People who build and race model cars and boats need a steering servo that survives wet grass, puddles and spray. It must drop into the standard tray and take the horns and receivers they already own. It is bought as a spare as often as new, so it is a cheap product. An owner should be able to open it with simple hand tools.

The maker is a hobby electronics firm with its own assembly line. It buys from the usual trade suppliers: circuit assembly, sheet metal, casting, machining, plastics and rubber moulding, powder metal, gear cutting, printing, and catalogue motors, sensors, bearings, seals and fasteners.

| Need | Target or limit |
|---|---|
| Yearly volume | 100,000 |
| Supply | 4.8 to 6 V from the receiver, at most 4.8 W at 6 V |
| Command | 0.5 to 2.5 ms pulses at 50 Hz, for 90° each way |
| Peak torque | 0.35 N m |
| Lasting load | 0.6 kg on a 20 mm arm |
| Unloaded speed at 6 V | 350°/s |
| Free play at the horn | at most 1.5° in all |
| Protection | IP54 |
| Ambient | 0 to 40 °C |
| Mass with lead | at most 50 g |
| Tray | 41 x 20.5 mm cut-out, 3 mm thick; screws on 48 x 10 mm, in standard rubber mounts for 4.5 mm holes |
| Room | 60 mm long over the fixings; 32 mm below the mounting face, 15 mm above it |
| Horn | standard 25-tooth, 5.9 mm spline, 2.6 mm screw |
| Lead | at least 200 mm outside the case, three-way plug at 2.54 mm pitch |

# The design

**What the tray leaves me**

The cut-out fixes the case before anything else: about 40 x 20 mm at the top, with a little growth downward for mould draft. With side walls of 1.45 mm, I have 17.1 mm across inside. Every wheel and the motor must live in that.

The loads come from the horn. The lasting load is 0.6 x 9.81 x 0.02 = 0.12 N m. At the 0.35 N m peak, a 20 mm arm pushes the shaft sideways with 0.35 / 0.02 = 17.5 N.

The largest round motor that fits is a 17 mm can, and an 18 mm long brushed one is a catalogue item, sold in several windings. I take 15,000 rpm at 6 V and 3.75 mN m at 1.33 A stalled. The speed target sets the ratio: 350°/s is 58 rpm, and gear drag may slow the motor to 12,000 rpm, so I need about 205:1. A 12,000 rpm winding, with a quarter more turns, would leave nothing for the drag, and at 4.8 V its 0.68 A would fall short of the peak once the bridge and leads take their share. If I limit the motor to 0.84 A it gives 2.35 mN m, and 2.35 x 205 x 0.73 = 352 mN m. The 73% is my assumption for four greased stages. At 4.8 V the motor can draw at most 1.33 x 4.8 / 6 = 1.06 A, less what the bridge and leads lose. At 61 °C copper has 16% more resistance, which leaves 0.91 A before those losses, so the peak on a low battery isn't shown until they are worked out. The speed drops by a fifth.

**Folding 205:1 into 40 mm**

Three stages would mean fewer parts. But the last stage needs module 0.5 teeth for the load, and 17.1 mm of width allows a wheel of about 32 teeth against a pinion of 11, or 2.9:1. The other two stages would then share 70:1, 8.4 each. With a 9-tooth pinion of module 0.3 that is a 76-tooth wheel, 22.8 mm across. It doesn't fit. Four stages do: 9:45, 11:47, 10:33 and 11:32.

Laid out in a line, the centre distances add up to 8.1 + 8.7 + 8.7 + 10.75 = 36.25 mm, before the end wheels' radii. So I fold the train. The first and third gears share a middle pin, and the second gear turns on a pin above the motor. Motor and output axes end up 18.85 mm apart. The price is that the second pin stands almost over the motor pinion. A small tower on the gear deck bridges the pinion and carries the pin, and the second gear is shaped like a hat to cover the tower.

The last mesh carries 0.35 / 0.008 = 44 N. Over a 4.8 mm face that is 44 / (4.8 x 0.5) = 18 MPa, and with a form factor of about 0.55 for short 25° teeth the root sees 33 MPa. The notch at the root raises that to an estimated 57 MPa, and the press of the bearing that I put inside this gear to about 68 at the surface. Acetal yields near 65 MPa cold and 45 at 60 °C, so the second, third and output gears are PEEK, which yields near 95 and 80. They should stand short stalls, but that is still to be tested. PEEK is dearer, but the three gears take only 2.3 g of it. The first gear's teeth carry 6 N and see less than 40 MPa, notch and all, so it is acetal. Metal wheels would be stronger, but they need cutting or sintering, and this is a cheap product. Only the motor pinion is brass: it has 0.33 mm of wall between root and bore, and acetal that thin would creep off a press fit.

The middle pin carries both meshes of the third gear, 44 N and 20 N in the same direction. Its foot takes 25.3 N and the bending moment is 25.3 x 5.75 = 145 N mm, so a 1.5 mm pin sees 32 x 145 / (π x 1.5³) = 440 MPa. That rules out soft wire. Both pins are bought hardened and ground.

**Holding the output shaft**

One ball bearing under the top boss would have to resist the 48 N tooth force acting 7.3 mm below it. I add a second 6 x 10 x 2.5 bearing inside the output gear, level with its teeth, on a hollow spigot that rises from the deck. The bearing centres are 7.5 mm apart. PEEK is about a third stiffer than acetal, so light presses do: 0.03 mm for the lower bearing in the gear and 0.04 mm for the upper one on the shaft. A horn load at the very tip, 6.25 mm above the upper one, gives 17.5 x (1 + 6.25 / 7.5) = 32 N there. Seven ribs tie the spigot to the surrounding wall so that the last mesh stays closed.

The potentiometer hangs under the deck and its shaft passes up through the spigot into the output gear. It therefore reads the horn's own shaft and not a gear upstream. Its 220° range covers the 190° between the stops. Those are a lug on the gear and two blocks in the top cover, 5° beyond the commanded travel each way.

**Three tiers and where water gets in**

A two-part case would need a separate gear plate, and the centre distances would then depend on how that plate sits. I split the case into three instead. The middle tier includes the 1.3 mm deck, so one moulding positions the motor, both pins and the lower bearing. The top cover holds the upper bearing, the pins' tips and the mounting tabs. The bottom cover closes the motor and board bay.

Four 2 x 30 screws run from below through the body and take 5.2 mm of thread in the top cover. Two 1.4 x 14 screws pull the cover down at the waist between the middle and output wheels, near the largest gear forces. The waist is tight: their bosses clear the first gear by 0.26 mm.

A 0.7 mm silicone ring lies in each seam, squeezed to 0.52 mm (26%). The six outer screw heads sit on small rings. The shaft has a 6 x 1 nitrile ring in a 7.6 mm gland: on a 5.98 mm land the gap is 0.81 mm, so the squeeze is 19%. A 20° cone leads the ring from the spline's gaps onto the land without a square edge to cut it. A nitrile grommet grips each core of the lead separately.

**Making it**

At 100,000 a year moulds are easily carried. The three tiers are ABS, with 0.5° of draft on most walls. The pin seats are 1.49 mm for 1.5 mm pins, a strain of 0.7%. These seats and the gear bores need ground core pins good to 0.01 mm, which is the dearest demand in the whole tool set. The gears come from three-plate moulds with three gates each, so that they fill evenly, and the gate stubs break off below the face. The three for PEEK run hot, near 180 °C, and are cut for its own shrinkage. The pinion is turned and hobbed, the grommet compression moulded, and the label die cut from PET film.

**Drive and wiring**

A 17 x 15.2 mm board lies flat beside the motor, on two pegs placed so that it fits one way only. It carries the controller, a MOSFET bridge and a current shunt. Holding the lasting load takes 0.12 / (205 x 0.73) = 0.8 mN m, or 0.28 A, and 0.28² x 4.5 ohm = 0.4 W of heat. A full stall makes 0.84² x 4.5 = 3.2 W, too much to keep up in a closed plastic box, so the controller cuts it back after 3 s. Left alone, the motor would take 1.33 x 6 = 8 W at the start, so the controller also holds the draw from the receiver to 0.78 A, or 4.7 W at 6 V. A stall draws little more than its heat, so that limit doesn't touch the peak torque. There is no brake: the motor's current holds the angle, and once pulses or supply stop, a load can turn the horn.

The lead leaves low on the shaft end, so that the servo can be tilted into the tray lead first. The motor and potentiometer wires have slack loops, which let the board lie beside the body for soldering.

**Assembly and service**

The motor goes in with its pinion on, then the potentiometer, pins and upper seam ring. The first and second gears drop onto their pins. The third wheel reaches under the upper bearing, so third and output gears are meshed first and lowered together. After greasing come the shaft ring, top cover and two top screws. Then I solder the board, press it home, seat the grommet, fit the bottom cover with its ring, and drive the four long screws. The label goes on last. All six come out with a cross-head driver, but they form their own threads in ABS, which will stand only a few reopenings.

**Check against the brief**

- Volume: the processes chosen suit 100,000 a year; mould cavities and cycle times must be worked out to show it. Cost: not costed; the PEEK gears, bearings and moulds must be priced before release.
- Supply: 4.8 to 6 V suits the motor. The controller holds the start to 0.78 A, which is 4.7 W at 6 V; to be tested. Its sensing error must be worked out, as 2.5% uses up the margin.
- Command and travel: 90° each way, met by the geometry, with stops at 95°; the control loop is to be tested.
- Peak torque: 0.35 N m by calculation, with no margin; to be tested, at 4.8 V too. If the gears lose more than 27%, the 0.84 A limit must rise.
- Lasting load: 0.12 N m is a third of the peak; met on torque, heating to be tested.
- Speed: 15,000 / 205 gives 439°/s before gear drag. The 27% that I take as lost at the peak is 0.27 x 2.35 = 0.63 mN m at the motor, which loses 4,000 rpm per mN m. Even if all that drag stayed without load, 15,000 - 0.63 x 4,000 = 12,480 rpm would be left, or 365°/s. That is 4% over the target on an assumed drag, so it isn't shown; the drag is to be tested, and above 0.76 mN m I need a faster winding.
- Free play: I estimate 0.9° from backlash and bores; to be tested.
- IP54: every opening has a seal; to be tested.
- Ambient: to be tested at 0 °C, where grease and seals drag more, and at 40 °C. The 1.5 W that the controller allows on average warms the case by 21 K, to 61 °C. Acetal yields near 45 MPa there, less than the notch sees at stall, and would let the lower bearing slip in the gear above about 55 °C. PEEK yields near 80 MPa. Its bore grows about 0.0004 mm per K more than the bearing, so 0.03 - 41 x 0.0004 = 0.014 mm of the press is left at nominal sizes, and shoulders keep the bearing in place. The tolerances of bore and bearing must still be set against it.
- Mass: 44 g estimated; to be weighed.
- Tray: the 4.5 mm holes are on 48 x 10 mm; met. The body is 20.36 mm wide at its lower rim, only 0.14 mm under the cut-out, so it fits on paper and the first mouldings must be gauged. Tilting the grommet through needs about 40.95 mm of the 41 mm, a gap that moulding tolerance can close; to be tested. If either binds, the body's draft or the grommet's 0.9 mm outer flange must be reduced. A thicker tray may not pass.
- Room: 54.2 mm long (limit 60), 28.5 mm below (32) and 13.5 mm above the mounting face (15); met.
- Horn: 25-tooth, 5.9 mm spline with a 2.1 mm hole for the 2.6 mm screw; sizes met, the fit of bought horns on its rounded teeth to be tested.
- Lead: about 240 mm outside the case, where 200 is asked, with the 2.54 mm plug; met.

Two weaknesses stay open. There is no clutch, so a wheel that hits a kerb at full speed can strip teeth; a car needs a servo saver in its linkage. The maker must be asked whether that can be relied on; if not, the gear train needs a clutch. And beside the output gear, the wall between the upper ring's groove and the gear's room thins to 0.2 mm, so the first mouldings must show that it fills. If it doesn't, the 0.3 mm of room round the gear must shrink to thicken it.

design.py (build123d, millimetres) builds the pieces and their assembly, and ends with product, the parts list, where each made piece names the folder of its shop programs. Its other words: bodies: what moves as one, the first standing still; joins: how the copies of a body hold; joints: a tree, each at 0 in the pose drawn; couples: gears, screws, belts and cables; cables: drawn only; order: each copy with the way it comes from, and how far; show: about six seconds of the product at work; yearly: how many are made in a year; spec: the ratings, loads, sizes and flows of such a product; drives: what moves each axis; tools: tool points with their payload. Part 1 of 2:

FILE: design.py
"""Standard-size splash-proof RC servo: three moulded case tiers, four spur stages, motor, potentiometer and board."""
from collections import namedtuple
from functools import cache
from math import acos, atan2, cos, degrees, pi, radians, sin, tan

from build123d import *


# ---- Case. The three tiers share one origin: the middle of the underside.
case_w, case_l, corner_r = 20, 40, 0.8  # at the upper seam
wall, rib_t, wall_draft, boss_draft, edge_r, inside_r = 1.25, 1, 0.5, 1, 0.3, 0.4
lower_seam, upper_seam, seam_gap = 5.75, 26.5, 0.2  # the lower seam stands open by a hair, with the pale seal in it
side_wall = 1.45  # wide enough for the seals and snug round the motor
shoulder_z, crown_z = 35.1, 37.3
nose_z, nose_knee_y, nose_blend_r = 33.1, -7.5, 40  # the shoulders fall toward the motor end
tail_y, tail_z = 17.6, 33.1  # chamfer at the shaft end
crown_w, crown_r, crown_blend_r, crown_draft = 17.6, 9.4, 4, 2
slope_foot_y, slope_top_y = -19.5, -15.1
panel_w, panel_l, panel_deep, panel_r, panel_drop, panel_flare, panel_blend_r = 15, 4.3, 0.25, 0.4, 0.2, 48, 0.4
frame_w, frame_l, frame_y, frame_h, frame_rim, frame_r = 16.6, 11.8, -7.9, 0.7, 0.8, 0.7
label_w, label_l, label_t, label_r, label_z = 14.8, 10, 0.15, 0.5, 37.4
step_d, step_z, boss_d, boss_z = 12.8, 38.5, 11.2, 38.9
spokes, spoke_w, spoke_h, spoke_r = 6, 1, 0.5, 8.5

# Mounting tabs: the standard servo's 48 x 10 pattern of 4.5 holes.
tab_span, tab_w, tab_z, tab_t, tab_r = 54.2, 19, 28.5, 2.7, 2
mount_across, mount_along, mount_d, mount_slot = 10, 48, 4.5, 2.5
tab_rib_w, tab_rib_h, tab_rib_span = 1.4, 1, 50
relief_y, relief = 19.3, 0.12  # under the tabs the end walls stand back a little

# Bottom cover.
skirt_z, skirt_in, skirt_r = 3, 1.4, 8  # its sides curve in toward the floor
notch_z, notch_r, notch_wall = 1.7, 2.1, 0.9  # corner notches for the screw heads

# Screws.
corner_x, corner_y, corner_boss_r, corner_post_r = 7.2, 17.2, 1.85, 2.15
case_screw_d, case_screw_l, case_head_d, case_head_h = 2, 30, 3.8, 1.2
waist_x, waist_y, ear_z, ear_r, ear_pocket_r, ear_blend_r = 7.65, 2.75, 36.3, 1.95, 1.75, 0.25
top_head_d, top_head_h, flat_head_r = 3.2, 0.8, 0.15
top_screw_d, top_screw_l, waist_boss_r, waist_pad_r, waist_pad_z = 1.4, 14, 1.4, 2.3, 34.7
cheek_x, cheek_t = 7.2, 1.3
pot_screw_l, pot_head_d, pan_head_r = 5, 3.5, 0.55
motor_screw_d, motor_screw_l, motor_head_d, motor_head_h = 1.6, 3.5, 3.5, 0.6
thread_l = 8  # the long screws are threaded at the tip only; their rolled shanks are drawn at the thread's size
screw_play, pilot, thread_lead, tip_room = 0.2, 0.8, 0.4, 0.6  # pilot holes and pitches are shares of the diameter

# Seals. Each seam's ring is stretched round an unbroken wall, by 3% above and 3.5% below; it is squeezed by 26% and fills 85% of its groove.
seam_bore, seam_cord, groove_w, groove_h, groove_corner_r = 33, 0.7, 0.84, 0.52, 2.1
upper_inset, lower_inset = 1.2, 1.12  # from the case's side to the wall that each ring lies round
screw_cord, screw_gland, screw_gland_deep = 0.5, 0.62, 0.37  # each head squeezes its ring by 26%, then seats round it
shaft_cord, gland_d, gland_h, shaft_hole_d = 1, 7.6, 1.15, 6.25
lip_t, lip_h, lip_play, seat_play, lead_in = 1, 0.9, 0.05, 0.1, 0.3  # the body's lips locate the top cover
base_lip_t, base_lip_h, base_lip_lead, base_lip_taper = 0.65, 1.2, 0.4, 20  # the bottom cover's lip carries its ring, its posts enter the body

# ---- Gear train, 205 : 1. Shifts, addendum and thinning are in modules; the thinning gives each stage 0.04 of backlash.
Stage = namedtuple("Stage", "module pinion wheel pinion_shift wheel_shift pressure_angle addendum pinion_thin wheel_thin")
stage_1 = Stage(0.3, 9, 45, 0.4, -0.4, 20, 1, 0, 0.13)  # contact ratio 1.39
stage_2 = Stage(0.3, 11, 47, 0.35, -0.35, 20, 1, 0, 0.13)  # contact ratio 1.47
stage_3 = Stage(0.4, 10, 33, 0.3, -0.05, 25, 0.95, 0.04, 0.05)  # its shifts widen its centres to those of stage 2; contact ratio 1.24
stage_4 = Stage(0.5, 11, 32, 0.3, -0.3, 25, 0.9, 0.08, 0)  # short, steep teeth bear a stall; contact ratio 1.22
flank_depth = 0.82  # share of the addendum below which the flanks run into a fully rounded root


def centres(stage):
    return stage.module * (stage.pinion + stage.wheel) / 2


def ratio(stage):
    return stage.wheel / stage.pinion


output_y = 9.6
middle_y = output_y - centres(stage_4)
second_y = middle_y - centres(stage_2)
motor_y = middle_y - centres(stage_1)

deck_z, deck_t = 22.5, 1.3
hair, gear_room, gear_gap, gear_float, output_float = 0.05, 0.25, 0.3, 0.2, 0.2  # the floats are end play
first_face, second_face, output_face, third_face = 1.1, 1.6, 4.8, 3.1
first_z = deck_z + gear_room
second_z = first_z + first_face + gear_gap
output_z = third_z = second_z + second_face + gear_gap
third_h = output_face + gear_gap + third_face
first_h, second_h = third_z - hair - first_z, third_z + third_h - second_z
hat_bore, hat_wall, hat_deep, hat_top, neck_r = 6.6, 1, 3.2, 1.2, 2.6  # the second gear covers the tower, and its neck backs its pinion's teeth
third_hub_d, third_rim_d, third_web = 4, 8.6, 1.5
# The pins are pressed lightly to the floor of their seats, straining the ABS by under 1%, and slip into the cover.
# Seats and bores are moulded on ground core pins, to 0.01.
# Bores and backlash leave the output 0.9 degrees of free play.
pin_d, pin_bore, pin_seat, pin_socket = 1.5, 1.53, 1.49, 1.52
middle_pin_z, middle_pin_l, second_pin_z, second_pin_l, pin_boss_r = 21.3, 15, 25.3, 11, 1.7
pinion_z, pinion_h, pinion_bore, pinion_chamfer = 22.3, 1.8, 1.5, 0.1
tower_r, tower_z, pinion_room_d, pinion_room_z = 3, 25.5, 4.1, 24.5
well_d, well_deep = 1.4, 0.25  # each gear's three gates break off in wells
first_gate_r, second_gate_r, third_gate_r, output_gate_r = 3.5, 4.5, 5.2, 6.3

# Output gear. The spline is the 25-tooth, 5.9 mm servo spline.
output_web, output_room = 1.1, 0.3
collar_d, spigot_bore, spigot_h = 7, 3.6, 2.4
braces, brace_pitch, brace_z, brace_blend_r = 7, 44, 25.6, 3  # ribs fan out from the spigot, clear of the first gear
shaft_d, shaft_top, shaft_tip_r = 6, 42, 0.5
spline_teeth, spline_d, spline_root_d = 25, 5.9, 5.45
land_taper, land_blend_r = 20, 0.4  # the shaft seal's lead-in (ISO 3601-2), from the spline's roots to the land
socket_room, socket_grip = 0.4, 0.04  # over and round the potentiometer's shaft
crush_d, crush_pitch, crush_in = 0.8, 1.6, 0.045  # two ribs bear on its flat, so that the feedback has no play
horn_hole_d, horn_hole_deep = 2.1, 6.5  # for a 2.6 horn screw
lug_out, lug_h, lug_half, stop_in, stop_angle, stop_t = 7.2, 3, 16, 5.3, 95, 2.6
bearing_z, lower_bearing_z, bearing_d, bearing_h, inner_ring_d, outer_ring_bore, housing_wall = 34.5, 27, 10, 2.5, 7.4, 8.6, 1.1  # two MR106 bearings
# The rings that turn are pressed on the shaft and into the gear; those that stand slip into the cover and on the spigot.
# The press in the gear is light, since it stretches the toothed rim; a shoulder on each side keeps that bearing in place.
shaft_grip, bearing_grip, bearing_play = 0.04, 0.03, 0.02
travel = 90  # each way from centre

# ---- Motor, potentiometer, board and lead
motor_d, motor_l, motor_z = 17, 18, 20.8  # motor_z is its front face
motor_boss_d, motor_boss_h, motor_shaft_d, motor_shaft_l, motor_screw_x = 6, 0.8, 1.5, 3.3, 5
motor_tab_x, motor_tab_l, motor_knurl_d, motor_play, motor_pilot_play = 6, 1.2, 1.58, 0.15, 0.02
pot_d, pot_w, pot_h, pot_bush_d, pot_bush_h, pot_angle = 12, 11, 5, 5, 3, 220
pot_shaft_d, pot_flat, pot_shaft_l, pot_lug_y, pot_lug_t = 3, 0.8, 12, -8.1, 0.8
pot_pin_pitch, pot_pin_y, pot_pin_l = 2.5, 6.6, 1.5
board_w, board_l, board_t, board_r, board_y, board_play = 17, 15.2, 1, 1, 7.2, 0.1  # the play keeps a thick board from holding the seam open
ledge_x, ledge_t, ledge_ys = 7.55, 1.2, (-4, 5.5)  # from the board's middle
peg_x, peg_hole_d, peg_grip, peg_rib_t = 7.1, 1, 0.08, 1.6  # the board is pressed on two pegs, which it fits one way only
wire_hole_d, pad_pitch, pad_row_y, pot_pad_x = 0.8, 1.9, 6, 4.6  # wire pads, from the board's middle
core_d, motor_wire_d, pot_wire_d, lead_z = 1.2, 0.9, 0.8, 7.5
# The lead leaves so low that the servo tilts into the standard 41 x 20.5 cut-out of a tray 3 thick.
exit_w, exit_z, grommet_squeeze, flange_t, flange_lap, tail_l, tail_h = 6.6, 9, 0.45, 0.9, 1.2, 3, 3
exit_pitch, exit_hole_d = 1.7, 1.05  # each core has its own tight hole in the grommet
plug_l, plug_w, plug_t, plug_pitch = 14, 7.9, 2.6, 2.54  # the 2.54 mm receiver plug
loop_r, loop_y, loop_z = 4.4, 8.2, 12.2  # the potentiometer wires' slack
motor_loop_y, motor_loop_rise = 6, 1.4  # the motor wires' slack
coil_x, coil_y, coil_r, coil_pitch, coil_turns = -26, 34, 17, 1.35, 2  # the lead lies coiled behind the case

slope = tan(radians(wall_draft))
body_grow = (upper_seam - lower_seam) * slope
rim_z = lower_seam - seam_gap
lower_floor, upper_floor, base_top = rim_z + groove_h, upper_seam - groove_h, rim_z + base_lip_h
board_z = base_top + board_play
deck_under = deck_z - deck_t
ceiling_z = crown_z - wall
tower_top = second_z + hat_deep - hair
spigot_top = lower_bearing_z + spigot_h
gland_z = bearing_z + bearing_h + output_float
pin_boss_z = third_z + third_h + gear_float - hair
pegs = [(side * peg_x, y) for side, y in zip((1, -1), ledge_ys)]
corners = [(sx * corner_x, sy * corner_y) for sx in (1, -1) for sy in (1, -1)]
waist = [(waist_x, waist_y), (-waist_x, waist_y)]
motor_screws = [(motor_screw_x, motor_y), (-motor_screw_x, motor_y)]
lead_pads = [(k * pad_pitch, -pad_row_y) for k in (-1, 0, 1)]
motor_pads = [(k * motor_tab_x, -pad_row_y) for k in (-1, 1)]
pot_pads = [(pot_pad_x + k * pad_pitch, pad_row_y) for k in (-1, 0, 1)]
ON = (Align.CENTER, Align.CENTER, Align.MIN)
UNDER = (Align.CENTER, Align.CENTER, Align.MAX)


# ---- Shared outlines and features
def level(z):
    return Plane.XY.offset(z)


def polar(r, angle):
    return (r * cos(angle), r * sin(angle))


def outline(inset, z, least_r=0.5):
    """The case's plan at height z, set in from the upper seam's."""
    with BuildSketch(level(z)) as plan:
        RectangleRounded(case_w - 2 * inset, case_l - 2 * inset, max(corner_r - inset, least_r))
    return plan.sketch


def seam_line(inset, z):
    """A plan along the seams' grooves, round the outside of the corner screws."""
    with BuildSketch(level(z)) as plan:
        RectangleRounded(case_w - 2 * inset, case_l - 2 * inset, groove_corner_r + upper_inset - inset)
    return plan.sketch


def post(r, z0, z1, taper=wall_draft):
    """A round boss or core pin of radius r at z0, slimmer toward z1."""
    end_r = r - abs(z1 - z0) * tan(radians(taper))
    with BuildPart() as pin:
        with BuildSketch(Plane.XZ):
            Polygon((0, z0), (r, z0), (end_r, z1), (0, z1), align=None)
        revolve()
    return pin.part


def drafted(plan, height, taper=wall_draft):
    """A level sketch drawn up (or down, if height is negative), its walls leaning in on the way."""
    neutral = Plane((0, 0, plan.faces()[0].center().Z), z_dir=(0, 0, height))
    with BuildPart() as prism:
        extrude(plan, amount=height, dir=(0, 0, 1))
    with BuildPart() as leaning:
        for solid in prism.solids():
            add(solid.draft(solid.faces().filter_by(lambda f: abs(f.normal_at().Z) < 0.5), neutral, taper))
    return leaning.part


def pad(w, l, h, corner, edge):
    """A raised pad or rib with round corners and a round top edge."""
    with BuildPart() as raised:
        with BuildSketch(mode=Mode.PRIVATE) as plan:
            RectangleRounded(w, l, corner)
        add(drafted(plan.sketch, h, crown_draft))
        fillet(raised.faces().sort_by(Axis.Z)[-1].edges(), edge)
    return raised.part


def mouth(r, z, way, size=lead_in):
    """The lead-in of a hole that runs up (1) or down (-1) from z."""
    return post(r + size, z, z + way * (size + 0.05), 45)


def top_rim(part):
    """The edges where a part's upper faces meet its sides."""
    return [e for f in part.faces() if f.normal_at().Z > 0.5 for e in f.edges() if e.bounding_box().size.Y > 0.1]


def circles_at(part, z, least_r):
    """A part's full circles at height z that are wider than least_r."""
    return part.edges().filter_by(GeomType.CIRCLE).filter_by(lambda e: e.is_closed and abs(e.arc_center.Z - z) < 0.01 and e.radius > least_r)


def corner_posts(r, z):
    """The four screw posts in plan, each joined fully to its corner."""
    reach = 2 * r + 2
    with BuildSketch(level(z)) as posts:
        with Locations([(x * (1 + (reach / 2 - r) / corner_x), y * (1 + (reach / 2 - r) / corner_y)) for x, y in corners]):
            RectangleRounded(reach, reach, r)
    return posts.sketch


def shoulder_profile(drop=0):
    """The top cover from the side, without its crown."""
    end = case_l / 2
    with BuildSketch(Plane.YZ) as side:
        Polygon((-end, lower_seam), (end, lower_seam), (end, tail_z - drop), (tail_y - drop / 3, shoulder_z - drop),
                (nose_knee_y, shoulder_z - drop), (-end, nose_z - drop), align=None)
        fillet(side.vertices().filter_by(lambda v: abs(v.X - nose_knee_y) < 0.01), nose_blend_r)
    return side.sketch


slope_angle = atan2(crown_z - nose_z, slope_top_y - slope_foot_y)


def crown_profile(inset=0):
    """The crown from the side: flat on top, sloping at the motor end."""
    low, top, shift = tab_z + tab_t, crown_z - inset, inset * tan(slope_angle / 2)
    foot = slope_top_y + shift - (top - low) / tan(slope_angle)
    with BuildSketch(Plane.YZ) as side:
        Polygon((foot, low), (case_l, low), (case_l, top), (slope_top_y + shift, top), align=None)
        fillet(side.vertices().group_by(Axis.Y)[-1].sort_by(Axis.X)[0], 1)
    return side.sketch


def crown_plan(inset, z):
    with BuildSketch(level(z)) as plan:
        with Locations((0, output_y)):
            Circle(crown_r - inset)
            Rectangle(crown_w - 2 * inset, output_y - slope_foot_y - inset, align=(Align.CENTER, Align.MAX))
        fillet(plan.vertices().filter_by(lambda v: 0 < v.Y < output_y and abs(abs(v.X) - crown_w / 2 + inset) < 0.01), crown_blend_r + inset)
    return plan.sketch


def teeth(stage, count, shift, thin, phase, z):
    """An involute spur gear's section, each root one arc that runs smoothly into both flanks; one tooth points along phase."""
    alpha, pitch_r, gap = radians(stage.pressure_angle), stage.module * count / 2, pi / count
    base_r, tip_r = pitch_r * cos(alpha), pitch_r + stage.module * (shift + stage.addendum)
    form_r = pitch_r + stage.module * (shift - flank_depth * stage.addendum)
    start_r = max(base_r, form_r)

    def half(r):
        roll = acos(min(base_r / r, 1))
        return (pi / 2 + 2 * shift * tan(alpha) - thin) / count + tan(alpha) - alpha - tan(roll) + roll

    opening = gap - half(start_r)
    lean = opening + acos(base_r / start_r)
    root_r = form_r * (cos(opening) - sin(opening) * (1 - sin(lean)) / cos(lean))
    flank = [start_r, start_r + 0.4 * (tip_r - start_r), tip_r]
    with BuildSketch(level(z)) as section:
        with BuildLine():
            for k in range(count):
                at = radians(phase) + 2 * gap * k
                for side in (-1, 1):
                    ThreePointArc([polar(r, at + side * half(r)) for r in flank])
                    if start_r > form_r:
                        Line(polar(form_r, at + side * half(start_r)), polar(start_r, at + side * half(start_r)))
                ThreePointArc([polar(tip_r, at + s * half(tip_r)) for s in (-1, 0, 1)])
                ThreePointArc([polar(form_r if s else root_r, at + gap + s * opening) for s in (-1, 0, 1)])
        make_face()
    return section.sketch


def pinion(stage, toward, z=0):
    return teeth(stage, stage.pinion, stage.pinion_shift, stage.pinion_thin, toward, z)


def wheel(stage, toward, z=0):
    return teeth(stage, stage.wheel, stage.wheel_shift, stage.wheel_thin, toward + 180 / stage.wheel, z)


def wheel_tip_r(stage):
    return stage.module * (stage.wheel / 2 + stage.addendum + stage.wheel_shift)


def gate_wells(r, z, way):
    """Three shallow wells in a gear's face at z, sunk upward (1) or downward (-1)."""
    with BuildPart() as wells:
        with PolarLocations(r, 3):
            add(post(well_d / 2, z, z + way * well_deep, 20))
    return wells.part


# ---- Case
def gear_chamber():
    """The room inside the top cover, with its bosses, pillars and stops left standing."""
    with BuildPart() as loft_room:
        add(drafted(crown_plan(wall, shoulder_z - 3 * wall), crown_z - shoulder_z + 3 * wall))
        extrude(crown_profile(wall), amount=case_w, both=True, mode=Mode.INTERSECT)
        fillet(top_rim(loft_room), inside_r)
    with BuildPart() as room:
        add(drafted(outline(side_wall, upper_seam), shoulder_z - upper_seam))
        extrude(shoulder_profile(wall), amount=case_w, both=True, mode=Mode.INTERSECT)
        add(loft_room.part)
        add(drafted(corner_posts(corner_boss_r + (crown_z - upper_seam) * 2 * slope, crown_z), upper_seam - crown_z, boss_draft), mode=Mode.SUBTRACT)
        with Locations(waist):
            add(post(waist_pad_r, crown_z, waist_pad_z, boss_draft), mode=Mode.SUBTRACT)
        # Beside each top screw two cheeks run down to the seam and take its pull.
        with BuildSketch(level(ceiling_z), mode=Mode.PRIVATE) as plan:
            with Locations((0, waist_y)):
                with GridLocations(2 * cheek_x + case_w / 4, top_screw_d + screw_play + cheek_t, 2, 2):
                    Rectangle(case_w / 4, cheek_t)
        add(drafted(plan.sketch, upper_seam - ceiling_z), mode=Mode.SUBTRACT)
        with Locations((0, middle_y), (0, second_y)):
            add(post(pin_boss_r, crown_z, pin_boss_z), mode=Mode.SUBTRACT)
        with Locations((0, output_y)):
            add(post(bearing_d / 2 + housing_wall, crown_z, bearing_z), mode=Mode.SUBTRACT)
        # Two blocks, tied to the bearing's housing and the wall, stop the output gear's lug.
        with BuildSketch(level(crown_z), mode=Mode.PRIVATE) as stops:
            with Locations(Location((0, output_y), 90 - stop_angle - lug_half)):
                with Locations((stop_in, 0)):
                    Rectangle(case_w / 4, stop_t, align=(Align.MIN, Align.MAX))
            mirror(about=Plane.YZ)
        add(drafted(stops.sketch, output_z + output_face + 2 * gear_room - crown_z), mode=Mode.SUBTRACT)
    return room.part


def mounting_tabs():
    with BuildPart() as tabs:
        with BuildSketch(level(tab_z), mode=Mode.PRIVATE) as plan:
            RectangleRounded(tab_w, tab_span, tab_r)
            with GridLocations(mount_across, mount_along, 2, 2):
                Circle(mount_d / 2, mode=Mode.SUBTRACT)
            with GridLocations(mount_across, tab_span, 2, 2):
                Rectangle(mount_slot, tab_span - mount_along, mode=Mode.SUBTRACT)
            fillet(plan.vertices().filter_by(lambda v: abs(abs(abs(v.X) - mount_across / 2) - mount_slot / 2) < 0.01), edge_r + 0.1)
        add(drafted(plan.sketch, tab_t))
        fillet(tabs.faces().sort_by(Axis.Z)[-1].edges(), edge_r)
        with Locations((0, 0, tab_z + tab_t)):
            add(pad(tab_rib_w, tab_rib_span, tab_rib_h, 0.5, 0.2))
    return tabs.part


def crown():
    """The raised top, with its sloping panel, label frame and ribbed boss."""
    with BuildPart() as top:
        foot_z = nose_z - wall / 2
        add(drafted(crown_plan(0, foot_z), crown_z - foot_z + 1, crown_draft))
        extrude(crown_profile(), amount=case_w, both=True, mode=Mode.INTERSECT)
        fillet(top_rim(top), edge_r)
        face = Plane((0, (slope_foot_y + slope_top_y) / 2, (nose_z + crown_z) / 2), (1, 0, 0), (0, -sin(slope_angle), cos(slope_angle)))
        with BuildSketch(face.offset(-panel_deep)):
            with Locations((0, -panel_drop)):
                RectangleRounded(panel_w, panel_l, panel_r)
        extrude(amount=2 * panel_deep, taper=-panel_flare, mode=Mode.SUBTRACT)
        floor, rim = top.faces().filter_by(face).sort_by(Axis(face.origin, face.z_dir))
        fillet(floor.edges() + rim.inner_wires()[0].edges(), panel_blend_r)
        with Locations((0, frame_y, crown_z)):
            add(pad(frame_w, frame_l, frame_h, frame_r, 0.25))
        with BuildSketch(level(label_z)):
            with Locations((0, frame_y)):
                RectangleRounded(frame_w - 2 * frame_rim, frame_l - 2 * frame_rim, label_r)
        extrude(amount=frame_h, mode=Mode.SUBTRACT)
        fillet(top.faces().sort_by(Axis.Z)[-1].inner_wires()[0].edges(), 0.25)
        with Locations((0, output_y, crown_z)):
            with PolarLocations((spoke_r + boss_d / 2) / 2, spokes, 90):
                add(pad(spoke_r - boss_d / 2, spoke_w, spoke_h, 0.35, 0.15))
        with BuildSketch(Plane.XZ.offset(-output_y)) as boss:
            lean = tan(radians(crown_draft))
            Polygon((0, ceiling_z), (step_d / 2 + wall * lean, ceiling_z), (step_d / 2 - (step_z - crown_z) * lean, step_z), (boss_d / 2, step_z),
                    (boss_d / 2 - (boss_z - step_z) * lean, boss_z), (0, boss_z), align=None)
            fillet(boss.vertices().group_by(Axis.Y)[1].sort_by(Axis.X)[-1], edge_r)
            fillet(boss.vertices().group_by(Axis.Y)[-1].sort_by(Axis.X)[-1], 0.15)
        revolve(axis=Axis((0, output_y, 0), (0, 0, 1)))
    return top.part


def ear_pocket():
    """The room for a top screw's head; its rim is rounded into the crown."""
    mouth_r, top = ear_pocket_r + (crown_z - ear_z) * tan(radians(crown_draft)), crown_z + hair / 2
    with BuildPart() as pocket:
        with BuildSketch(Plane.XZ) as side:
            Polygon((0, ear_z), (ear_pocket_r, ear_z), (mouth_r, top), (waist_pad_r, top), (waist_pad_r, boss_z), (0, boss_z), align=None)
            fillet(side.vertices().group_by(Axis.Y)[1].sort_by(Axis.X)[0], ear_blend_r)
        revolve()
    return pocket.part


@cache
def make_top_cover():
    with BuildPart() as cover:
        add(drafted(outline(0, upper_seam), crown_z - upper_seam))
        extrude(shoulder_profile(), amount=case_w, both=True, mode=Mode.INTERSECT)
        steep = cover.faces().filter_by(lambda f: abs(f.normal_at().Z) < 0.1)
        fillet([e for f in steep for e in f.edges() if e.bounding_box().min.Z > tab_z], edge_r)
        with BuildPart(mode=Mode.SUBTRACT):
            with Locations((0, 0, upper_seam)):
                with GridLocations(0, 2 * relief_y + wall, 1, 2):
                    Box(case_w, wall, tab_z - upper_seam, align=ON)
            add(drafted(outline(relief, tab_z), upper_seam - tab_z), mode=Mode.SUBTRACT)
        add(crown())
        add(mounting_tabs())
        with Locations(waist):
            add(post(ear_r, shoulder_z - wall / 2, ear_z, crown_draft))
            add(ear_pocket(), mode=Mode.SUBTRACT)
        add(gear_chamber(), mode=Mode.SUBTRACT)
        # Bearing pocket, shaft gland and shaft hole.
        with Locations((0, output_y)):
            add(post((bearing_d + bearing_play) / 2, bearing_z, gland_z, 0), mode=Mode.SUBTRACT)
            add(post(gland_d / 2, gland_z, gland_z + gland_h, 0), mode=Mode.SUBTRACT)
            add(post(shaft_hole_d / 2, gland_z + gland_h, boss_z, boss_draft), mode=Mode.SUBTRACT)
            add(mouth((bearing_d + bearing_play) / 2, bearing_z, 1), mode=Mode.SUBTRACT)
            add(mouth(gland_d / 2, gland_z, 1, 0.2), mode=Mode.SUBTRACT)
        for y, tip in ((middle_y, middle_pin_z + middle_pin_l), (second_y, second_pin_z + second_pin_l)):
            with Locations((0, y, pin_boss_z)):
                Cylinder(pin_socket / 2, tip + gear_float - pin_boss_z, align=ON, mode=Mode.SUBTRACT)
                add(mouth(pin_socket / 2, 0, 1), mode=Mode.SUBTRACT)
        with Locations(corners):
            add(post(pilot * case_screw_d / 2 + 0.03, upper_seam, notch_z + case_screw_l + 2 * tip_room), mode=Mode.SUBTRACT)
            add(mouth(pilot * case_screw_d / 2, upper_seam, 1, 0.2), mode=Mode.SUBTRACT)
        with Locations(waist):
            add(post((top_screw_d + screw_play) / 2 - 0.02, shoulder_z - wall, ear_z, 0), mode=Mode.SUBTRACT)
            add(post(top_screw_d / 2 + screw_gland, ear_z, ear_z - screw_gland_deep, 0), mode=Mode.SUBTRACT)
    return cover.part


def lips():
    """They stand inside the top cover's walls and between its corner posts, clear of its cheeks and the output gear."""
    inset = side_wall + lip_play
    side_x, end_y = (size / 2 - inset - lip_t / 2 for size in (case_w, case_l))
    post_x, post_y = (at - corner_boss_r - lip_play for at in (corner_x, corner_y))
    cheek_y = waist_y - (top_screw_d + screw_play) / 2 - cheek_t - gear_room
    with BuildPart() as locating:
        with BuildSketch(level(upper_seam), mode=Mode.PRIVATE) as plan:
            with Locations((0, (cheek_y - post_y + gear_room) / 2)):
                with GridLocations(2 * side_x, 0, 2, 1):
                    Rectangle(lip_t, cheek_y + post_y - gear_room)
            with GridLocations(2 * (post_x - lip_t), 2 * end_y, 2, 2):
                Rectangle(2 * lip_t, lip_t)
        add(drafted(plan.sketch, lip_h))
        chamfer(locating.edges().group_by(Axis.Z)[-1], lead_in)
    return locating.part


def board_ribs(z):
    """The four ribs between which the board's edges lie, in plan."""
    with BuildSketch(level(z)) as ribs:
        with Locations([(side * (ledge_x + rib_t), board_y + y) for side in (1, -1) for y in ledge_ys]):
            Rectangle(2 * rib_t, ledge_t)
    return ribs.sketch


def motor_bay():
    """The room under the deck, with its posts, seats and ledges left standing."""
    with BuildPart() as room:
        add(drafted(outline(side_wall - body_grow, lower_seam), deck_under - lower_seam))
        fillet(room.faces().sort_by(Axis.Z)[-1].edges(), edge_r)
        add(drafted(corner_posts(corner_post_r + (deck_under - lower_seam) * slope, deck_under), lower_seam - deck_under), mode=Mode.SUBTRACT)
        # Motor seat: a snug pocket between the posts, a pilot ring and two screw pads.
        with Locations((0, motor_y)):
            add(post((motor_d + motor_play) / 2 + (deck_under - lower_seam) * slope, lower_seam, deck_under))
        with BuildSketch(level(deck_under), mode=Mode.PRIVATE) as plan:
            with Locations((0, motor_y)):
                Circle(motor_boss_d / 2 + wall)
                SlotCenterToCenter(2 * motor_screw_x, 2 * pin_boss_r + 0.4)
        add(drafted(plan.sketch, motor_z - deck_under), mode=Mode.SUBTRACT)
        with Locations((0, middle_y)):
            add(post(pin_boss_r, deck_under, motor_z), mode=Mode.SUBTRACT)
        with Locations(waist):
            add(post(waist_boss_r + 0.1, deck_under, ear_z - top_screw_l - tip_room - rib_t), mode=Mode.SUBTRACT)
        # Cross wall beside the motor, and the potentiometer's cheeks and screw boss.
        with BuildSketch(level(deck_under), mode=Mode.PRIVATE) as plan:
            with Locations((0, motor_y + motor_d / 2 + gear_room + rib_t / 2)):
                Rectangle(case_w, rib_t)
            with Locations((0, output_y)):
                with GridLocations(pot_w + seat_play + rib_t, 0, 2, 1):
                    Rectangle(rib_t, pot_d / 2)
        add(drafted(plan.sketch, -3), mode=Mode.SUBTRACT)
        with Locations((0, output_y + pot_lug_y)):
            add(post(corner_boss_r + 0.05, deck_under, deck_under - pot_h + pot_lug_t), mode=Mode.SUBTRACT)
        # Four ribs end in ledges for the board; two of them reach further in and carry its pegs.
        with BuildSketch(level(deck_under), mode=Mode.PRIVATE) as plan:
            add(board_ribs(0))
            for x, y in pegs:
                with Locations((x, board_y + y)):
                    SlotCenterPoint((x / 4, 0), (0, 0), peg_rib_t)
        add(drafted(plan.sketch, board_z + board_t - deck_under), mode=Mode.SUBTRACT)
        with Locations([(x, board_y + y) for x, y in pegs]):
            add(post((peg_hole_d + peg_grip) / 2, board_z + board_t, board_z + lead_in, 0), mode=Mode.SUBTRACT)
            add(post((peg_hole_d + peg_grip) / 2, board_z + lead_in, board_z, 30), mode=Mode.SUBTRACT)
    return room.part


def tower():
    """Bridges the motor pinion and carries the second pin; the first gear passes its open side."""
    with BuildPart() as bridge:
        with Locations((0, second_y)):
            add(post(tower_r, deck_z, tower_z))
            add(post(pin_boss_r - 0.05, tower_z, tower_top))
        with Locations((0, middle_y)):
            add(post(wheel_tip_r(stage_1) + gear_room + (tower_top - deck_z) * slope, tower_top, deck_z), mode=Mode.SUBTRACT)
    return bridge.part


def brace():
    """A rib that holds the spigot upright against the tooth load. It runs to the wall under the output gear, and rises in the gear's hollow."""
    foot, reach = shaft_d / 2, wheel_tip_r(stage_4) + output_room + wall / 2
    with BuildPart() as rib:
        with BuildSketch(level(deck_z), mode=Mode.PRIVATE) as plan:
            Rectangle(case_w, rib_t)
        add(drafted(plan.sketch, lower_bearing_z - deck_z))
        with BuildSketch(Plane.XZ) as side:
            Polygon((foot, deck_z), (reach, deck_z), (reach, brace_z), (bearing_d / 2, brace_z), (foot, lower_bearing_z - gear_room), align=None)
            fillet(side.vertices().group_by(Axis.X)[1], brace_blend_r)
        extrude(amount=rib_t, both=True, mode=Mode.INTERSECT)
    return rib.part


def screw_way(more=0):
    """A case screw's hole through the body; it is narrowest at the top, beside the seal's groove."""
    return post((case_screw_d + screw_play) / 2 + body_grow + more, lower_seam, upper_seam)


@cache
def make_middle_body():
    with BuildPart() as tray:
        add(drafted(outline(side_wall + lip_play + lip_t, upper_seam), deck_z - upper_seam))
        fillet(tray.faces().sort_by(Axis.Z)[0].edges(), inside_r)
        add(drafted(corner_posts(corner_post_r, deck_z), upper_seam - deck_z), mode=Mode.SUBTRACT)
        with Locations(waist):
            add(post(waist_boss_r, deck_z, upper_seam), mode=Mode.SUBTRACT)
        with Locations((0, output_y)):
            add(post(wheel_tip_r(stage_4) + output_room, upper_seam, deck_z))
    with BuildPart() as body:
        add(drafted(outline(-body_grow, lower_seam), upper_seam - lower_seam))
        add(motor_bay(), mode=Mode.SUBTRACT)
        add(tray.part, mode=Mode.SUBTRACT)
        # The upper ring's groove, whose inner wall parts it from all six screws.
        with BuildSketch(level(upper_floor)):
            add(seam_line(upper_inset - groove_w, 0))
            add(seam_line(upper_inset, 0), mode=Mode.SUBTRACT)
        extrude(amount=groove_h, mode=Mode.SUBTRACT)
        add(lips())
        # The lower ring's rebate, and the socket on whose floor the bottom cover's posts stop.
        extrude(seam_line(lower_inset - groove_w, lower_seam), amount=lower_floor - lower_seam, mode=Mode.SUBTRACT)
        extrude(seam_line(lower_inset - lip_play, lower_seam), amount=base_top - lower_seam, mode=Mode.SUBTRACT)
        add(tower())
        with Locations((0, middle_y)):
            add(post(pin_boss_r, deck_z, first_z - hair))
        # Hollow spigot: the lower bearing sits on it, the potentiometer's bush in it.
        with Locations((0, output_y)):
            add(post(collar_d / 2 + hair, deck_z, lower_bearing_z))
            with PolarLocations(0, braces, 90 - brace_pitch * (braces - 1) / 2, brace_pitch * braces):
                add(brace())
            add(post((shaft_d - bearing_play) / 2, lower_bearing_z, spigot_top, 0))
            chamfer(body.faces().sort_by(Axis.Z)[-1].edges(), lead_in)
            add(post((pot_bush_d + seat_play) / 2, deck_under, deck_under + pot_bush_h + gear_room), mode=Mode.SUBTRACT)
            add(post(spigot_bore / 2, deck_under, spigot_top), mode=Mode.SUBTRACT)
            add(mouth((pot_bush_d + seat_play) / 2, deck_under, 1), mode=Mode.SUBTRACT)
        with Locations((0, motor_y)):
            add(post((motor_boss_d + motor_pilot_play) / 2, motor_z, motor_z + motor_boss_h + seat_play, 0), mode=Mode.SUBTRACT)
            add(mouth((motor_boss_d + motor_pilot_play) / 2, motor_z, 1), mode=Mode.SUBTRACT)
            add(post(pinion_room_d / 2, motor_z, pinion_room_z), mode=Mode.SUBTRACT)
        for y, floor, top in ((middle_y, middle_pin_z, first_z - hair), (second_y, second_pin_z, tower_top)):
            with Locations((0, y)):
                add(post(pin_seat / 2, top, floor, 0), mode=Mode.SUBTRACT)
                add(mouth(pin_seat / 2, top, -1, 0.15), mode=Mode.SUBTRACT)
        with Locations(motor_screws):
            add(post((motor_screw_d + screw_play) / 2, motor_z, deck_z, 0), mode=Mode.SUBTRACT)
        # The top screws pass the groove in a clearance bore and form their thread below it.
        with Locations(waist):
            add(post((top_screw_d + screw_play) / 2, upper_seam, upper_floor - lead_in, 0), mode=Mode.SUBTRACT)
            add(post(pilot * top_screw_d / 2 + 0.02, upper_floor, ear_z - top_screw_l - tip_room), mode=Mode.SUBTRACT)
            add(mouth(pilot * top_screw_d / 2, upper_floor - lead_in, -1, 0.2), mode=Mode.SUBTRACT)
        with Locations((0, output_y + pot_lug_y)):
            add(post(pilot * case_screw_d / 2 + 0.03, deck_under - pot_h, deck_under - pot_h + pot_screw_l + tip_room), mode=Mode.SUBTRACT)
            add(mouth(pilot * case_screw_d / 2, deck_under - pot_h + pot_lug_t, 1, 0.2), mode=Mode.SUBTRACT)
        with Locations(corners):
            add(screw_way(), mode=Mode.SUBTRACT)
        with BuildSketch(level(lower_seam), mode=Mode.PRIVATE) as plan:
            with Locations((0, case_l / 2 - wall / 2)):
                Rectangle(exit_w, 3 * wall)
        add(drafted(plan.sketch, exit_z - lower_seam, boss_draft), mode=Mode.SUBTRACT)
    return body.part


def skirt_profile(plane, width):
    """The bottom cover from its end or side."""
    knee = width / 2 - (rim_z - skirt_z) * slope
    with BuildSketch(plane) as side:
        Polygon((skirt_in - width / 2, 0), (width / 2 - skirt_in, 0), (knee, skirt_z), (width / 2, rim_z), (-width / 2, rim_z), (-knee, skirt_z), align=None)
        fillet(side.vertices().group_by(Axis.Y)[1], skirt_r)
    return side.sketch


@cache
def make_bottom_cover():
    with BuildPart() as room:
        add(drafted(outline(lower_inset + base_lip_t, base_top, 1.2), wall - base_top))
        fillet(room.faces().sort_by(Axis.Z)[0].edges(), 1)
        add(drafted(corner_posts(corner_post_r, wall), base_top - wall), mode=Mode.SUBTRACT)
        add(drafted(corner_posts(notch_r + notch_wall, wall), notch_z + notch_wall - wall), mode=Mode.SUBTRACT)
        add(drafted(board_ribs(wall), base_top - wall), mode=Mode.SUBTRACT)
        with Locations((0, motor_y)):
            add(post((motor_d + motor_play) / 2 + hair, base_top, notch_z + notch_wall))
    with BuildPart() as cover:
        extrude(skirt_profile(Plane.XZ, case_w), amount=case_l, both=True)
        extrude(skirt_profile(Plane.YZ, case_l), amount=case_w, both=True, mode=Mode.INTERSECT)
        fillet(cover.edges().filter_by(lambda e: e.bounding_box().size.Z > 0.1), corner_r + 0.2)
        fillet(cover.faces().sort_by(Axis.Z)[0].edges(), 0.5)
        add(drafted(corner_posts(notch_r + 0.05, 0), notch_z, boss_draft), mode=Mode.SUBTRACT)
        # The lip is the inner wall of the ring's groove. The board's ribs and the posts' inner sides stand higher, and lead into the body.
        extrude(seam_line(lower_inset, rim_z), amount=groove_h)
        with BuildPart():
            extrude(seam_line(lower_inset, rim_z), amount=base_lip_h - base_lip_lead)
            extrude(seam_line(lower_inset, base_top - base_lip_lead), amount=base_lip_lead, taper=base_lip_taper)
            extrude(corner_posts(corner_post_r, rim_z) + board_ribs(rim_z), amount=base_lip_h, dir=(0, 0, 1), mode=Mode.INTERSECT)
            extrude(corner_posts(case_screw_d / 3, rim_z), amount=base_lip_h, dir=(0, 0, 1), mode=Mode.SUBTRACT)
        add(room.part, mode=Mode.SUBTRACT)
        with Locations(corners):
            add(post((case_screw_d + screw_play) / 2 + 0.04, base_top, notch_z), mode=Mode.SUBTRACT)
            add(post(case_screw_d / 2 + screw_gland, notch_z, notch_z + screw_gland_deep, 0), mode=Mode.SUBTRACT)
    return cover.part


def make_label():
    with BuildPart() as label:
        with BuildSketch():
            RectangleRounded(label_w, label_l, label_r)
        extrude(amount=label_t)
    return label.part


@cache
def make_output_gear():
    """Gear, stop lug, seal land and spline in one moulding; z = 0 is its underside."""
    web_z, collar_z, spline_z, top = output_face - output_web, bearing_z - output_z, gland_z + gland_h - output_z, shaft_top - output_z
    land_r, nose_r = (shaft_d - bearing_play) / 2, spline_root_d / 2 - hair
    nose_top = spline_z + (land_r - nose_r) / tan(radians(land_taper))
    with BuildPart() as spline:
        with BuildSketch(level(spline_z)):
            with BuildLine():
                flank_d = (spline_d + spline_root_d) / 2
                for k in range(2 * spline_teeth):
                    wave = ((flank_d, -0.5), (spline_root_d if k % 2 else spline_d, 0), (flank_d, 0.5))
                    ThreePointArc([polar(d / 2, pi * (k + at) / spline_teeth) for d, at in wave])
            make_face()
        extrude(amount=top - spline_z)
        add(post(spline_d / 2 + (top - spline_z - shaft_tip_r) * tan(radians(40)), spline_z, top, 40), mode=Mode.INTERSECT)
    with BuildPart() as gear:
        extrude(wheel(stage_4, -90), amount=output_face)
        # Pocket for the lower bearing, level with the middle of the teeth.
        seat_z = lower_bearing_z - output_z
        add(post(bearing_d / 2 + lead_in, 0, seat_z - lead_in, boss_draft), mode=Mode.SUBTRACT)
        add(mouth((bearing_d - bearing_grip) / 2, seat_z - lead_in, 1), mode=Mode.SUBTRACT)
        Cylinder((bearing_d - bearing_grip) / 2, seat_z + bearing_h, align=ON, mode=Mode.SUBTRACT)
        Cylinder(outer_ring_bore / 2, web_z, align=ON, mode=Mode.SUBTRACT)
        add(gate_wells(output_gate_r, 0, 1), mode=Mode.SUBTRACT)
        add(post(collar_d / 2, output_face, collar_z))
        fillet(circles_at(gear, output_face, shaft_d / 2), inside_r)
        # The upper bearing slips over the seal's land and is pressed on its seat.
        add(post((shaft_d + shaft_grip) / 2, collar_z, collar_z + bearing_h, 0))
        # Above the gland the land tapers into the spline's gaps, so that the seal slides on over no square edge.
        with BuildSketch(Plane.XZ) as land:
            Polygon((0, collar_z), (land_r, collar_z), (land_r, spline_z), (nose_r, nose_top), (0, nose_top), align=None)
            fillet(land.vertices().group_by(Axis.Y)[1], land_blend_r)
        revolve()
        add(spline.part)
        with BuildSketch(level(output_face), mode=Mode.PRIVATE) as plan:
            Polygon([polar(r, radians(90 + side * lug_half)) for r, side in ((shaft_d / 2, -1), (lug_out, -1), (lug_out, 1), (shaft_d / 2, 1))], align=None)
        add(drafted(plan.sketch, lug_h))
        # D socket for the potentiometer's shaft, and the blind hole for the horn screw.
        with BuildSketch(level(web_z)):
            flat_y = pot_shaft_d / 2 - pot_flat
            Circle((pot_shaft_d - socket_grip) / 2)
            with Locations((0, flat_y + seat_play)):
                Rectangle(pot_shaft_d, pot_shaft_d, align=(Align.CENTER, Align.MIN), mode=Mode.SUBTRACT)
            with Locations((0, flat_y - crush_in + crush_d / 2)):
                with GridLocations(crush_pitch, 0, 2, 1):
                    Circle(crush_d / 2, mode=Mode.SUBTRACT)
        extrude(amount=deck_under + pot_shaft_l + socket_room - output_z - web_z, mode=Mode.SUBTRACT)
        add(mouth(pot_shaft_d / 2, web_z, 1), mode=Mode.SUBTRACT)
        add(post(horn_hole_d / 2, top, top - horn_hole_deep, 0), mode=Mode.SUBTRACT)
        add(mouth(horn_hole_d / 2, top, -1), mode=Mode.SUBTRACT)
    return gear.part


@cache
def make_first_gear():
    with BuildPart() as gear:
        extrude(wheel(stage_1, -90), amount=first_face)
        extrude(pinion(stage_2, -90, first_face), amount=first_h - first_face)
        Cylinder(pin_bore / 2, first_h, align=ON, mode=Mode.SUBTRACT)
        add(mouth(pin_bore / 2, 0, 1, 0.2), mode=Mode.SUBTRACT)
        add(gate_wells(first_gate_r, 0, 1), mode=Mode.SUBTRACT)
    return gear.part


@cache
def make_second_gear():
    with BuildPart() as gear:
        extrude(wheel(stage_2, 90), amount=second_face)
        add(post(hat_bore / 2 + hat_wall, second_face, hat_deep + hat_top, boss_draft))
        fillet(gear.faces().sort_by(Axis.Z)[-1].edges(), 0.8)
        neck_top = second_h - third_face - gear_gap
        add(post(neck_r, hat_deep + hat_top, neck_top, boss_draft))
        extrude(pinion(stage_3, 90, neck_top), amount=second_h - neck_top)
        add(post(hat_bore / 2, 0, hat_deep, boss_draft), mode=Mode.SUBTRACT)
        fillet(circles_at(gear, second_face, pin_d) + circles_at(gear, hat_deep, pin_d), inside_r)
        Cylinder(pin_bore / 2, second_h, align=ON, mode=Mode.SUBTRACT)
        add(mouth(pin_bore / 2, hat_deep, 1, 0.2), mode=Mode.SUBTRACT)
        add(gate_wells(second_gate_r, 0, 1), mode=Mode.SUBTRACT)
    return gear.part


@cache
def make_third_gear():
    with BuildPart() as gear:
        extrude(pinion(stage_4, 90), amount=third_h - third_face)
        extrude(wheel(stage_3, -90, third_h - third_face), amount=third_face)
        with BuildSketch(level(third_h), mode=Mode.PRIVATE) as plan:
            Circle(third_rim_d / 2)
            Circle(third_hub_d / 2, mode=Mode.SUBTRACT)
        add(drafted(plan.sketch, third_web - third_face, boss_draft), mode=Mode.SUBTRACT)
        fillet(circles_at(gear, third_h - third_face + third_web, pin_d), inside_r)
        Cylinder(pin_bore / 2, third_h, align=ON, mode=Mode.SUBTRACT)
        add(mouth(pin_bore / 2, 0, 1, 0.2), mode=Mode.SUBTRACT)
        add(gate_wells(third_gate_r, third_h, -1), mode=Mode.SUBTRACT)
    return gear.part


@cache
def make_motor_pinion():
    with BuildPart() as gear:
        extrude(pinion(stage_1, 0), amount=pinion_h)
        Cylinder(pinion_bore / 2, pinion_h, align=ON, mode=Mode.SUBTRACT)
        add(mouth(pinion_bore / 2, 0, 1, pinion_chamfer), mode=Mode.SUBTRACT)
    return gear.part


@cache
def make_grommet():
    """Grips the lead and fills the body's notch; its origin is on the lead's axis, in the middle of the wall."""
    low, high = lower_floor - lead_z, exit_z - lead_z
    with BuildPart() as grommet:
        with Locations((0, 0, low)):
            Box(exit_w + 2 * grommet_squeeze, side_wall, high - low + grommet_squeeze, align=ON)
        # The outer flange laps the notch's sides only; the inner one its top too.
        for side, foot, top in ((1, lower_seam - lead_z, high + hair), (-1, low, high + flange_lap)):
            with BuildSketch(Plane.XZ.offset(-side * side_wall / 2)):
                with Locations((0, foot)):
                    RectangleRounded(exit_w + 2 * flange_lap, top - foot, 0.6, align=(Align.CENTER, Align.MIN))
            extrude(amount=-side * flange_t)
        with BuildSketch(Plane.XZ.offset(-side_wall / 2 - flange_t)):
            RectangleRounded(exit_w, tail_h, 1)
        extrude(amount=-tail_l, taper=2)
        with BuildSketch(Plane.XZ):
            with GridLocations(exit_pitch, 0, 3, 1):
                Circle(exit_hole_d / 2)
        extrude(amount=2 * tail_l, both=True, mode=Mode.SUBTRACT)
    return grommet.part


def make_control_board():
    """The bare board. It is fitted with the controller facing the bottom cover and the bridge facing the deck."""
    with BuildPart() as board:
        with BuildSketch():
            RectangleRounded(board_w, board_l, board_r)
            with Locations([(-x, y) for x, y in lead_pads + motor_pads + pot_pads]):
                Circle(wire_hole_d / 2, mode=Mode.SUBTRACT)
            with Locations([(-x, y) for x, y in pegs]):
                Circle(peg_hole_d / 2, mode=Mode.SUBTRACT)
        extrude(amount=board_t)
    return board.part


# ---- Bought parts
def make_motor():
    """Can, bearing bosses and solder tabs; z = 0 is the front face."""
    with BuildPart() as motor:
        Cylinder(motor_d / 2, motor_l, align=UNDER)
        fillet(motor.edges().filter_by(GeomType.CIRCLE), 0.6)
        Cylinder(motor_boss_d / 2, motor_boss_h, align=ON)
        with Locations((0, 0, -motor_l)):
            Cylinder(motor_boss_d / 2, motor_boss_h, align=UNDER)
            with GridLocations(2 * motor_tab_x, 0, 2, 1):
                Box(0.3, 1.6, motor_tab_l, align=UNDER)
        with Locations((0, 0, motor_boss_h)):
            Cylinder((motor_shaft_d + hair) / 2, motor_l + motor_boss_h, align=UNDER, mode=Mode.SUBTRACT)
        with GridLocations(2 * motor_screw_x, 0, 2, 1):
            Cylinder(motor_screw_d / 2, 2.5, align=UNDER, mode=Mode.SUBTRACT)
    return motor.part


def make_motor_shaft():
    with BuildPart() as shaft:
        with Locations((0, 0, motor_shaft_l)):
            Cylinder(motor_shaft_d / 2, motor_shaft_l + motor_l - hair, align=UNDER)
        chamfer(shaft.edges().filter_by(GeomType.CIRCLE), 0.2)
        with Locations((0, 0, pinion_z - motor_z)):
            Cylinder(motor_knurl_d / 2, pinion_h - 0.2, align=ON)  # the pinion's knurled seat
    return shaft.part

def make_potentiometer():
    """Case, bush, fixing lug and three solder tabs; z = 0 is the face that lies against the deck."""
    with BuildPart() as pot:
        with BuildSketch():
            Circle(pot_d / 2)
            Rectangle(pot_w, pot_d, mode=Mode.INTERSECT)
            Rectangle(3 * pot_pin_pitch, pot_pin_y + 0.6, align=(Align.CENTER, Align.MIN))
        extrude(amount=-pot_h)
        Cylinder(pot_bush_d / 2, pot_bush_h, align=ON)
        with BuildSketch(level(-pot_h)):
            with Locations((0, pot_lug_y / 2)):
                SlotCenterToCenter(-pot_lug_y, pot_head_d, rotation=90)
            with Locations((0, pot_lug_y)):
                Circle((case_screw_d + screw_play) / 2, mode=Mode.SUBTRACT)
        extrude(amount=pot_lug_t)
        with Locations((0, pot_pin_y, -pot_h)):
            with GridLocations(pot_pin_pitch, 0, 3, 1):
                Box(1, 0.3, pot_pin_l, align=UNDER)
        with Locations((0, 0, 1 - pot_h)):
            Cylinder((pot_shaft_d + hair) / 2, pot_h + pot_bush_h, align=ON, mode=Mode.SUBTRACT)
    return pot.part


def make_potentiometer_shaft():
    flat_z = spigot_top - deck_under - 0.5
    with BuildPart() as shaft:
        add(post(pot_shaft_d / 2, 1 - pot_h + hair, pot_shaft_l, 0))
        chamfer(shaft.faces().sort_by(Axis.Z)[-1].edges(), lead_in)
        with Locations((0, pot_shaft_d / 2 - pot_flat, flat_z)):
            Box(pot_shaft_d, pot_shaft_d, pot_shaft_l, align=(Align.CENTER, Align.MIN, Align.MIN), mode=Mode.SUBTRACT)
    return shaft.part


def make_ring(bore, outside):
    with BuildPart() as ring:
        Cylinder(outside / 2, bearing_h, align=ON)
        Cylinder(bore / 2, bearing_h, align=ON, mode=Mode.SUBTRACT)
        chamfer(ring.edges().filter_by(GeomType.CIRCLE), 0.1)
    return ring.part


def make_pin(length):
    with BuildPart() as pin:
        Cylinder(pin_d / 2, length, align=ON)
        chamfer(pin.edges().filter_by(GeomType.CIRCLE), 0.15)
    return pin.part


def make_screw(d, length, head_d, head_h, head_r):
    """Pan or flat head with a cross recess; the shank points down from the head's underside."""
    with BuildPart() as recess:
        with BuildSketch(level(head_h)) as cross:
            Rectangle(head_d, 0.2 * head_d)
            Rectangle(0.2 * head_d, head_d)
            fillet(cross.vertices().sort_by_distance((0, 0, 0))[:4], 0.12 * head_d)
        extrude(amount=-head_h)
        add(post(0.4 * head_d, head_h, 0.15 * head_h, degrees(atan2(0.4 * head_d - 0.3 * d, 0.85 * head_h))), mode=Mode.INTERSECT)
    with BuildPart() as screw:
        Cylinder(head_d / 2, head_h, align=ON)
        fillet(screw.faces().sort_by(Axis.Z)[-1].edges(), head_r)
        Cylinder(d / 2, length, align=UNDER)
        chamfer(screw.faces().sort_by(Axis.Z)[0].edges(), d * 0.15)
        add(recess.part, mode=Mode.SUBTRACT)
    return screw.part


def make_o_ring(rod, gland, cord):
    """An O-ring as it lies midway between a rod and its gland."""
    with BuildPart() as ring:
        Torus((rod + gland) / 4, cord / 2)
    return ring.part


def make_seam_ring():
    """An O-ring as it lies round the case, in the middle of its groove."""
    inset = upper_inset - groove_w / 2
    with BuildPart() as ring:
        with BuildSketch(Plane.XZ):
            with Locations((case_w / 2 - inset, 0)):
                Circle(seam_cord / 2)
        sweep(path=seam_line(inset, 0).wire())
    return ring.part


def make_plug():
    """Three-way receiver plug, keyed by two bevels; the cores enter at x = 0."""
    with BuildPart() as plug:
        Box(plug_l, plug_w, plug_t, align=(Align.MIN, Align.CENTER, Align.MIN))
        chamfer(plug.edges().filter_by(Axis.X).group_by(Axis.Z)[-1], 0.6)
        with Locations((0, 0, plug_t / 2)):
            with GridLocations(0, plug_pitch, 1, 3):
                Box(3, 1.6, 1.6, align=(Align.MIN, Align.CENTER, Align.CENTER), mode=Mode.SUBTRACT)
                with Locations((plug_l, 0)):
                    Box(6, 0.9, 0.9, align=(Align.MAX, Align.CENTER, Align.CENTER), mode=Mode.SUBTRACT)
    return plug.part


# ---- Wiring
def run(points):
    """A cable's way through the given points, each with its heading."""
    return [["case", [round(v, 2) for v in at], [round(v, 3) for v in Vector(way).normalized()]] for at, way in points]


coil_entry = radians(41)  # the lead meets its coil on this bearing from the coil's middle
curl_r, curl_angle = 7.8, radians(130)  # its end curls inward to the plug
coil_end_r = coil_r - coil_turns * coil_pitch
curl_centre = Vector(coil_x, coil_y) + Vector(polar(coil_end_r - curl_r, coil_entry))
plug_heading = coil_entry + curl_angle + pi / 2
plug_at = curl_centre + Vector(polar(curl_r, coil_entry + curl_angle)) + Vector(polar(2, plug_heading))


def lead_core(k):
    """Core k (-1, 0, 1): from its pad, through the grommet, on edge round the coil, to the plug."""
    pad_y, top, exit_y = board_y - pad_row_y, board_z + board_t, case_l / 2
    bend, edge_z, inner_y = 3.2 * core_d, core_d * (1.5 + k), exit_y - side_wall - flange_t + body_grow
    way = [((k * pad_pitch, pad_y, top), (0, 0, 1)),
           ((k * pad_pitch, pad_y + bend, top + bend), (0, 1, 0)),
           ((k * exit_pitch, inner_y - bend * sin(pi / 4), lead_z + bend * (1 - cos(pi / 4))), (0, 1, -1)),
           ((k * exit_pitch, inner_y, lead_z), (0, 1, 0)),
           ((k * exit_pitch, exit_y + 4.2, lead_z), (0, 1, 0)),
           ((-3 + k * 0.7, exit_y + 11 + k * 0.6, lead_z - 2 + k * 0.75), (-0.66, 0.75, -0.35))]
    for n in range(8 * coil_turns + 1):
        angle = coil_entry + n * pi / 4
        x, y = polar(coil_r - coil_pitch * n / 8, angle)
        way.append(((coil_x + x, coil_y + y, edge_z), (*polar(1, angle + pi / 2), 0)))
    angle = coil_entry + curl_angle / 2
    x, y = polar(curl_r + k * core_d, angle)
    way.append(((curl_centre.X + x, curl_centre.Y + y, plug_t / 2 + 0.2 + k * 0.5), (*polar(1, angle + pi / 2), 0)))
    for depth in (0, 3):
        end = plug_at + Vector(polar(k * plug_pitch, plug_heading - pi / 2)) + Vector(polar(depth, plug_heading))
        way.append(((end.X, end.Y, plug_t / 2), (*polar(1, plug_heading), 0)))
    return run(way)


def motor_wire(k):
    """From tab k in a loop under the board to the pad on the other side; the slack lets the board lie beside the body."""
    x, pad_y, turn_y = k * motor_tab_x, board_y - pad_row_y, motor_loop_y - k * motor_wire_d
    low = motor_z - motor_l - motor_tab_l + 0.5
    high = low + motor_loop_rise
    return run([((x, motor_y + 0.8, low), (0, 1, 0)),
                ((x, turn_y, low), (0, 1, 0)),
                ((0, turn_y + motor_tab_x, (low + high) / 2), (-k, 0, 0.1)),
                ((-x, pad_y + board_z - high, high), (0, -1, 0)),
                ((-x, pad_y, board_z), (0, 0, 1))])


def pot_wire(k):
    """From tab k in a level loop over the lead to its pad; the slack lets the board lift out of the body."""
    tab_y, tab_z, pad_x = output_y + pot_pin_y, deck_under - pot_h - pot_pin_l, pot_pad_x - k * pad_pitch
    turn_r = loop_r - k * pad_pitch
    return run([((k * pot_pin_pitch, tab_y, tab_z), (0, 0, -1)),
                ((k * pot_pin_pitch - 2.1, tab_y - 2.3, loop_z), (-0.7, -0.7, 0)),
                ((pad_x - 2 * turn_r, loop_y, loop_z + 0.6), (0, -1, 0)),
                ((pad_x - turn_r, loop_y - turn_r, loop_z + 1), (1, 0, 0)),
                ((pad_x, loop_y, loop_z), (0, 1, -0.3)),
                ((pad_x, board_y + pad_row_y, board_z + board_t), (0, 0, -1))])


if __name__ == "__main__":
    case_screw = make_screw(case_screw_d, case_screw_l, case_head_d, case_head_h, pan_head_r)
    top_screw = make_screw(top_screw_d, top_screw_l, top_head_d, top_head_h, flat_head_r)
    motor_screw = make_screw(motor_screw_d, motor_screw_l, motor_head_d, motor_head_h, flat_head_r)
    case_screw_ring, top_screw_ring = (make_o_ring(d, d + 2 * screw_cord, screw_cord) for d in (case_screw_d, top_screw_d))
    inner_ring, outer_ring, seam_ring = make_ring(shaft_d, inner_ring_d), make_ring(outer_ring_bore, bearing_d), make_seam_ring()
    grommet_y = case_l / 2 + (upper_seam - lead_z) * slope - side_wall / 2
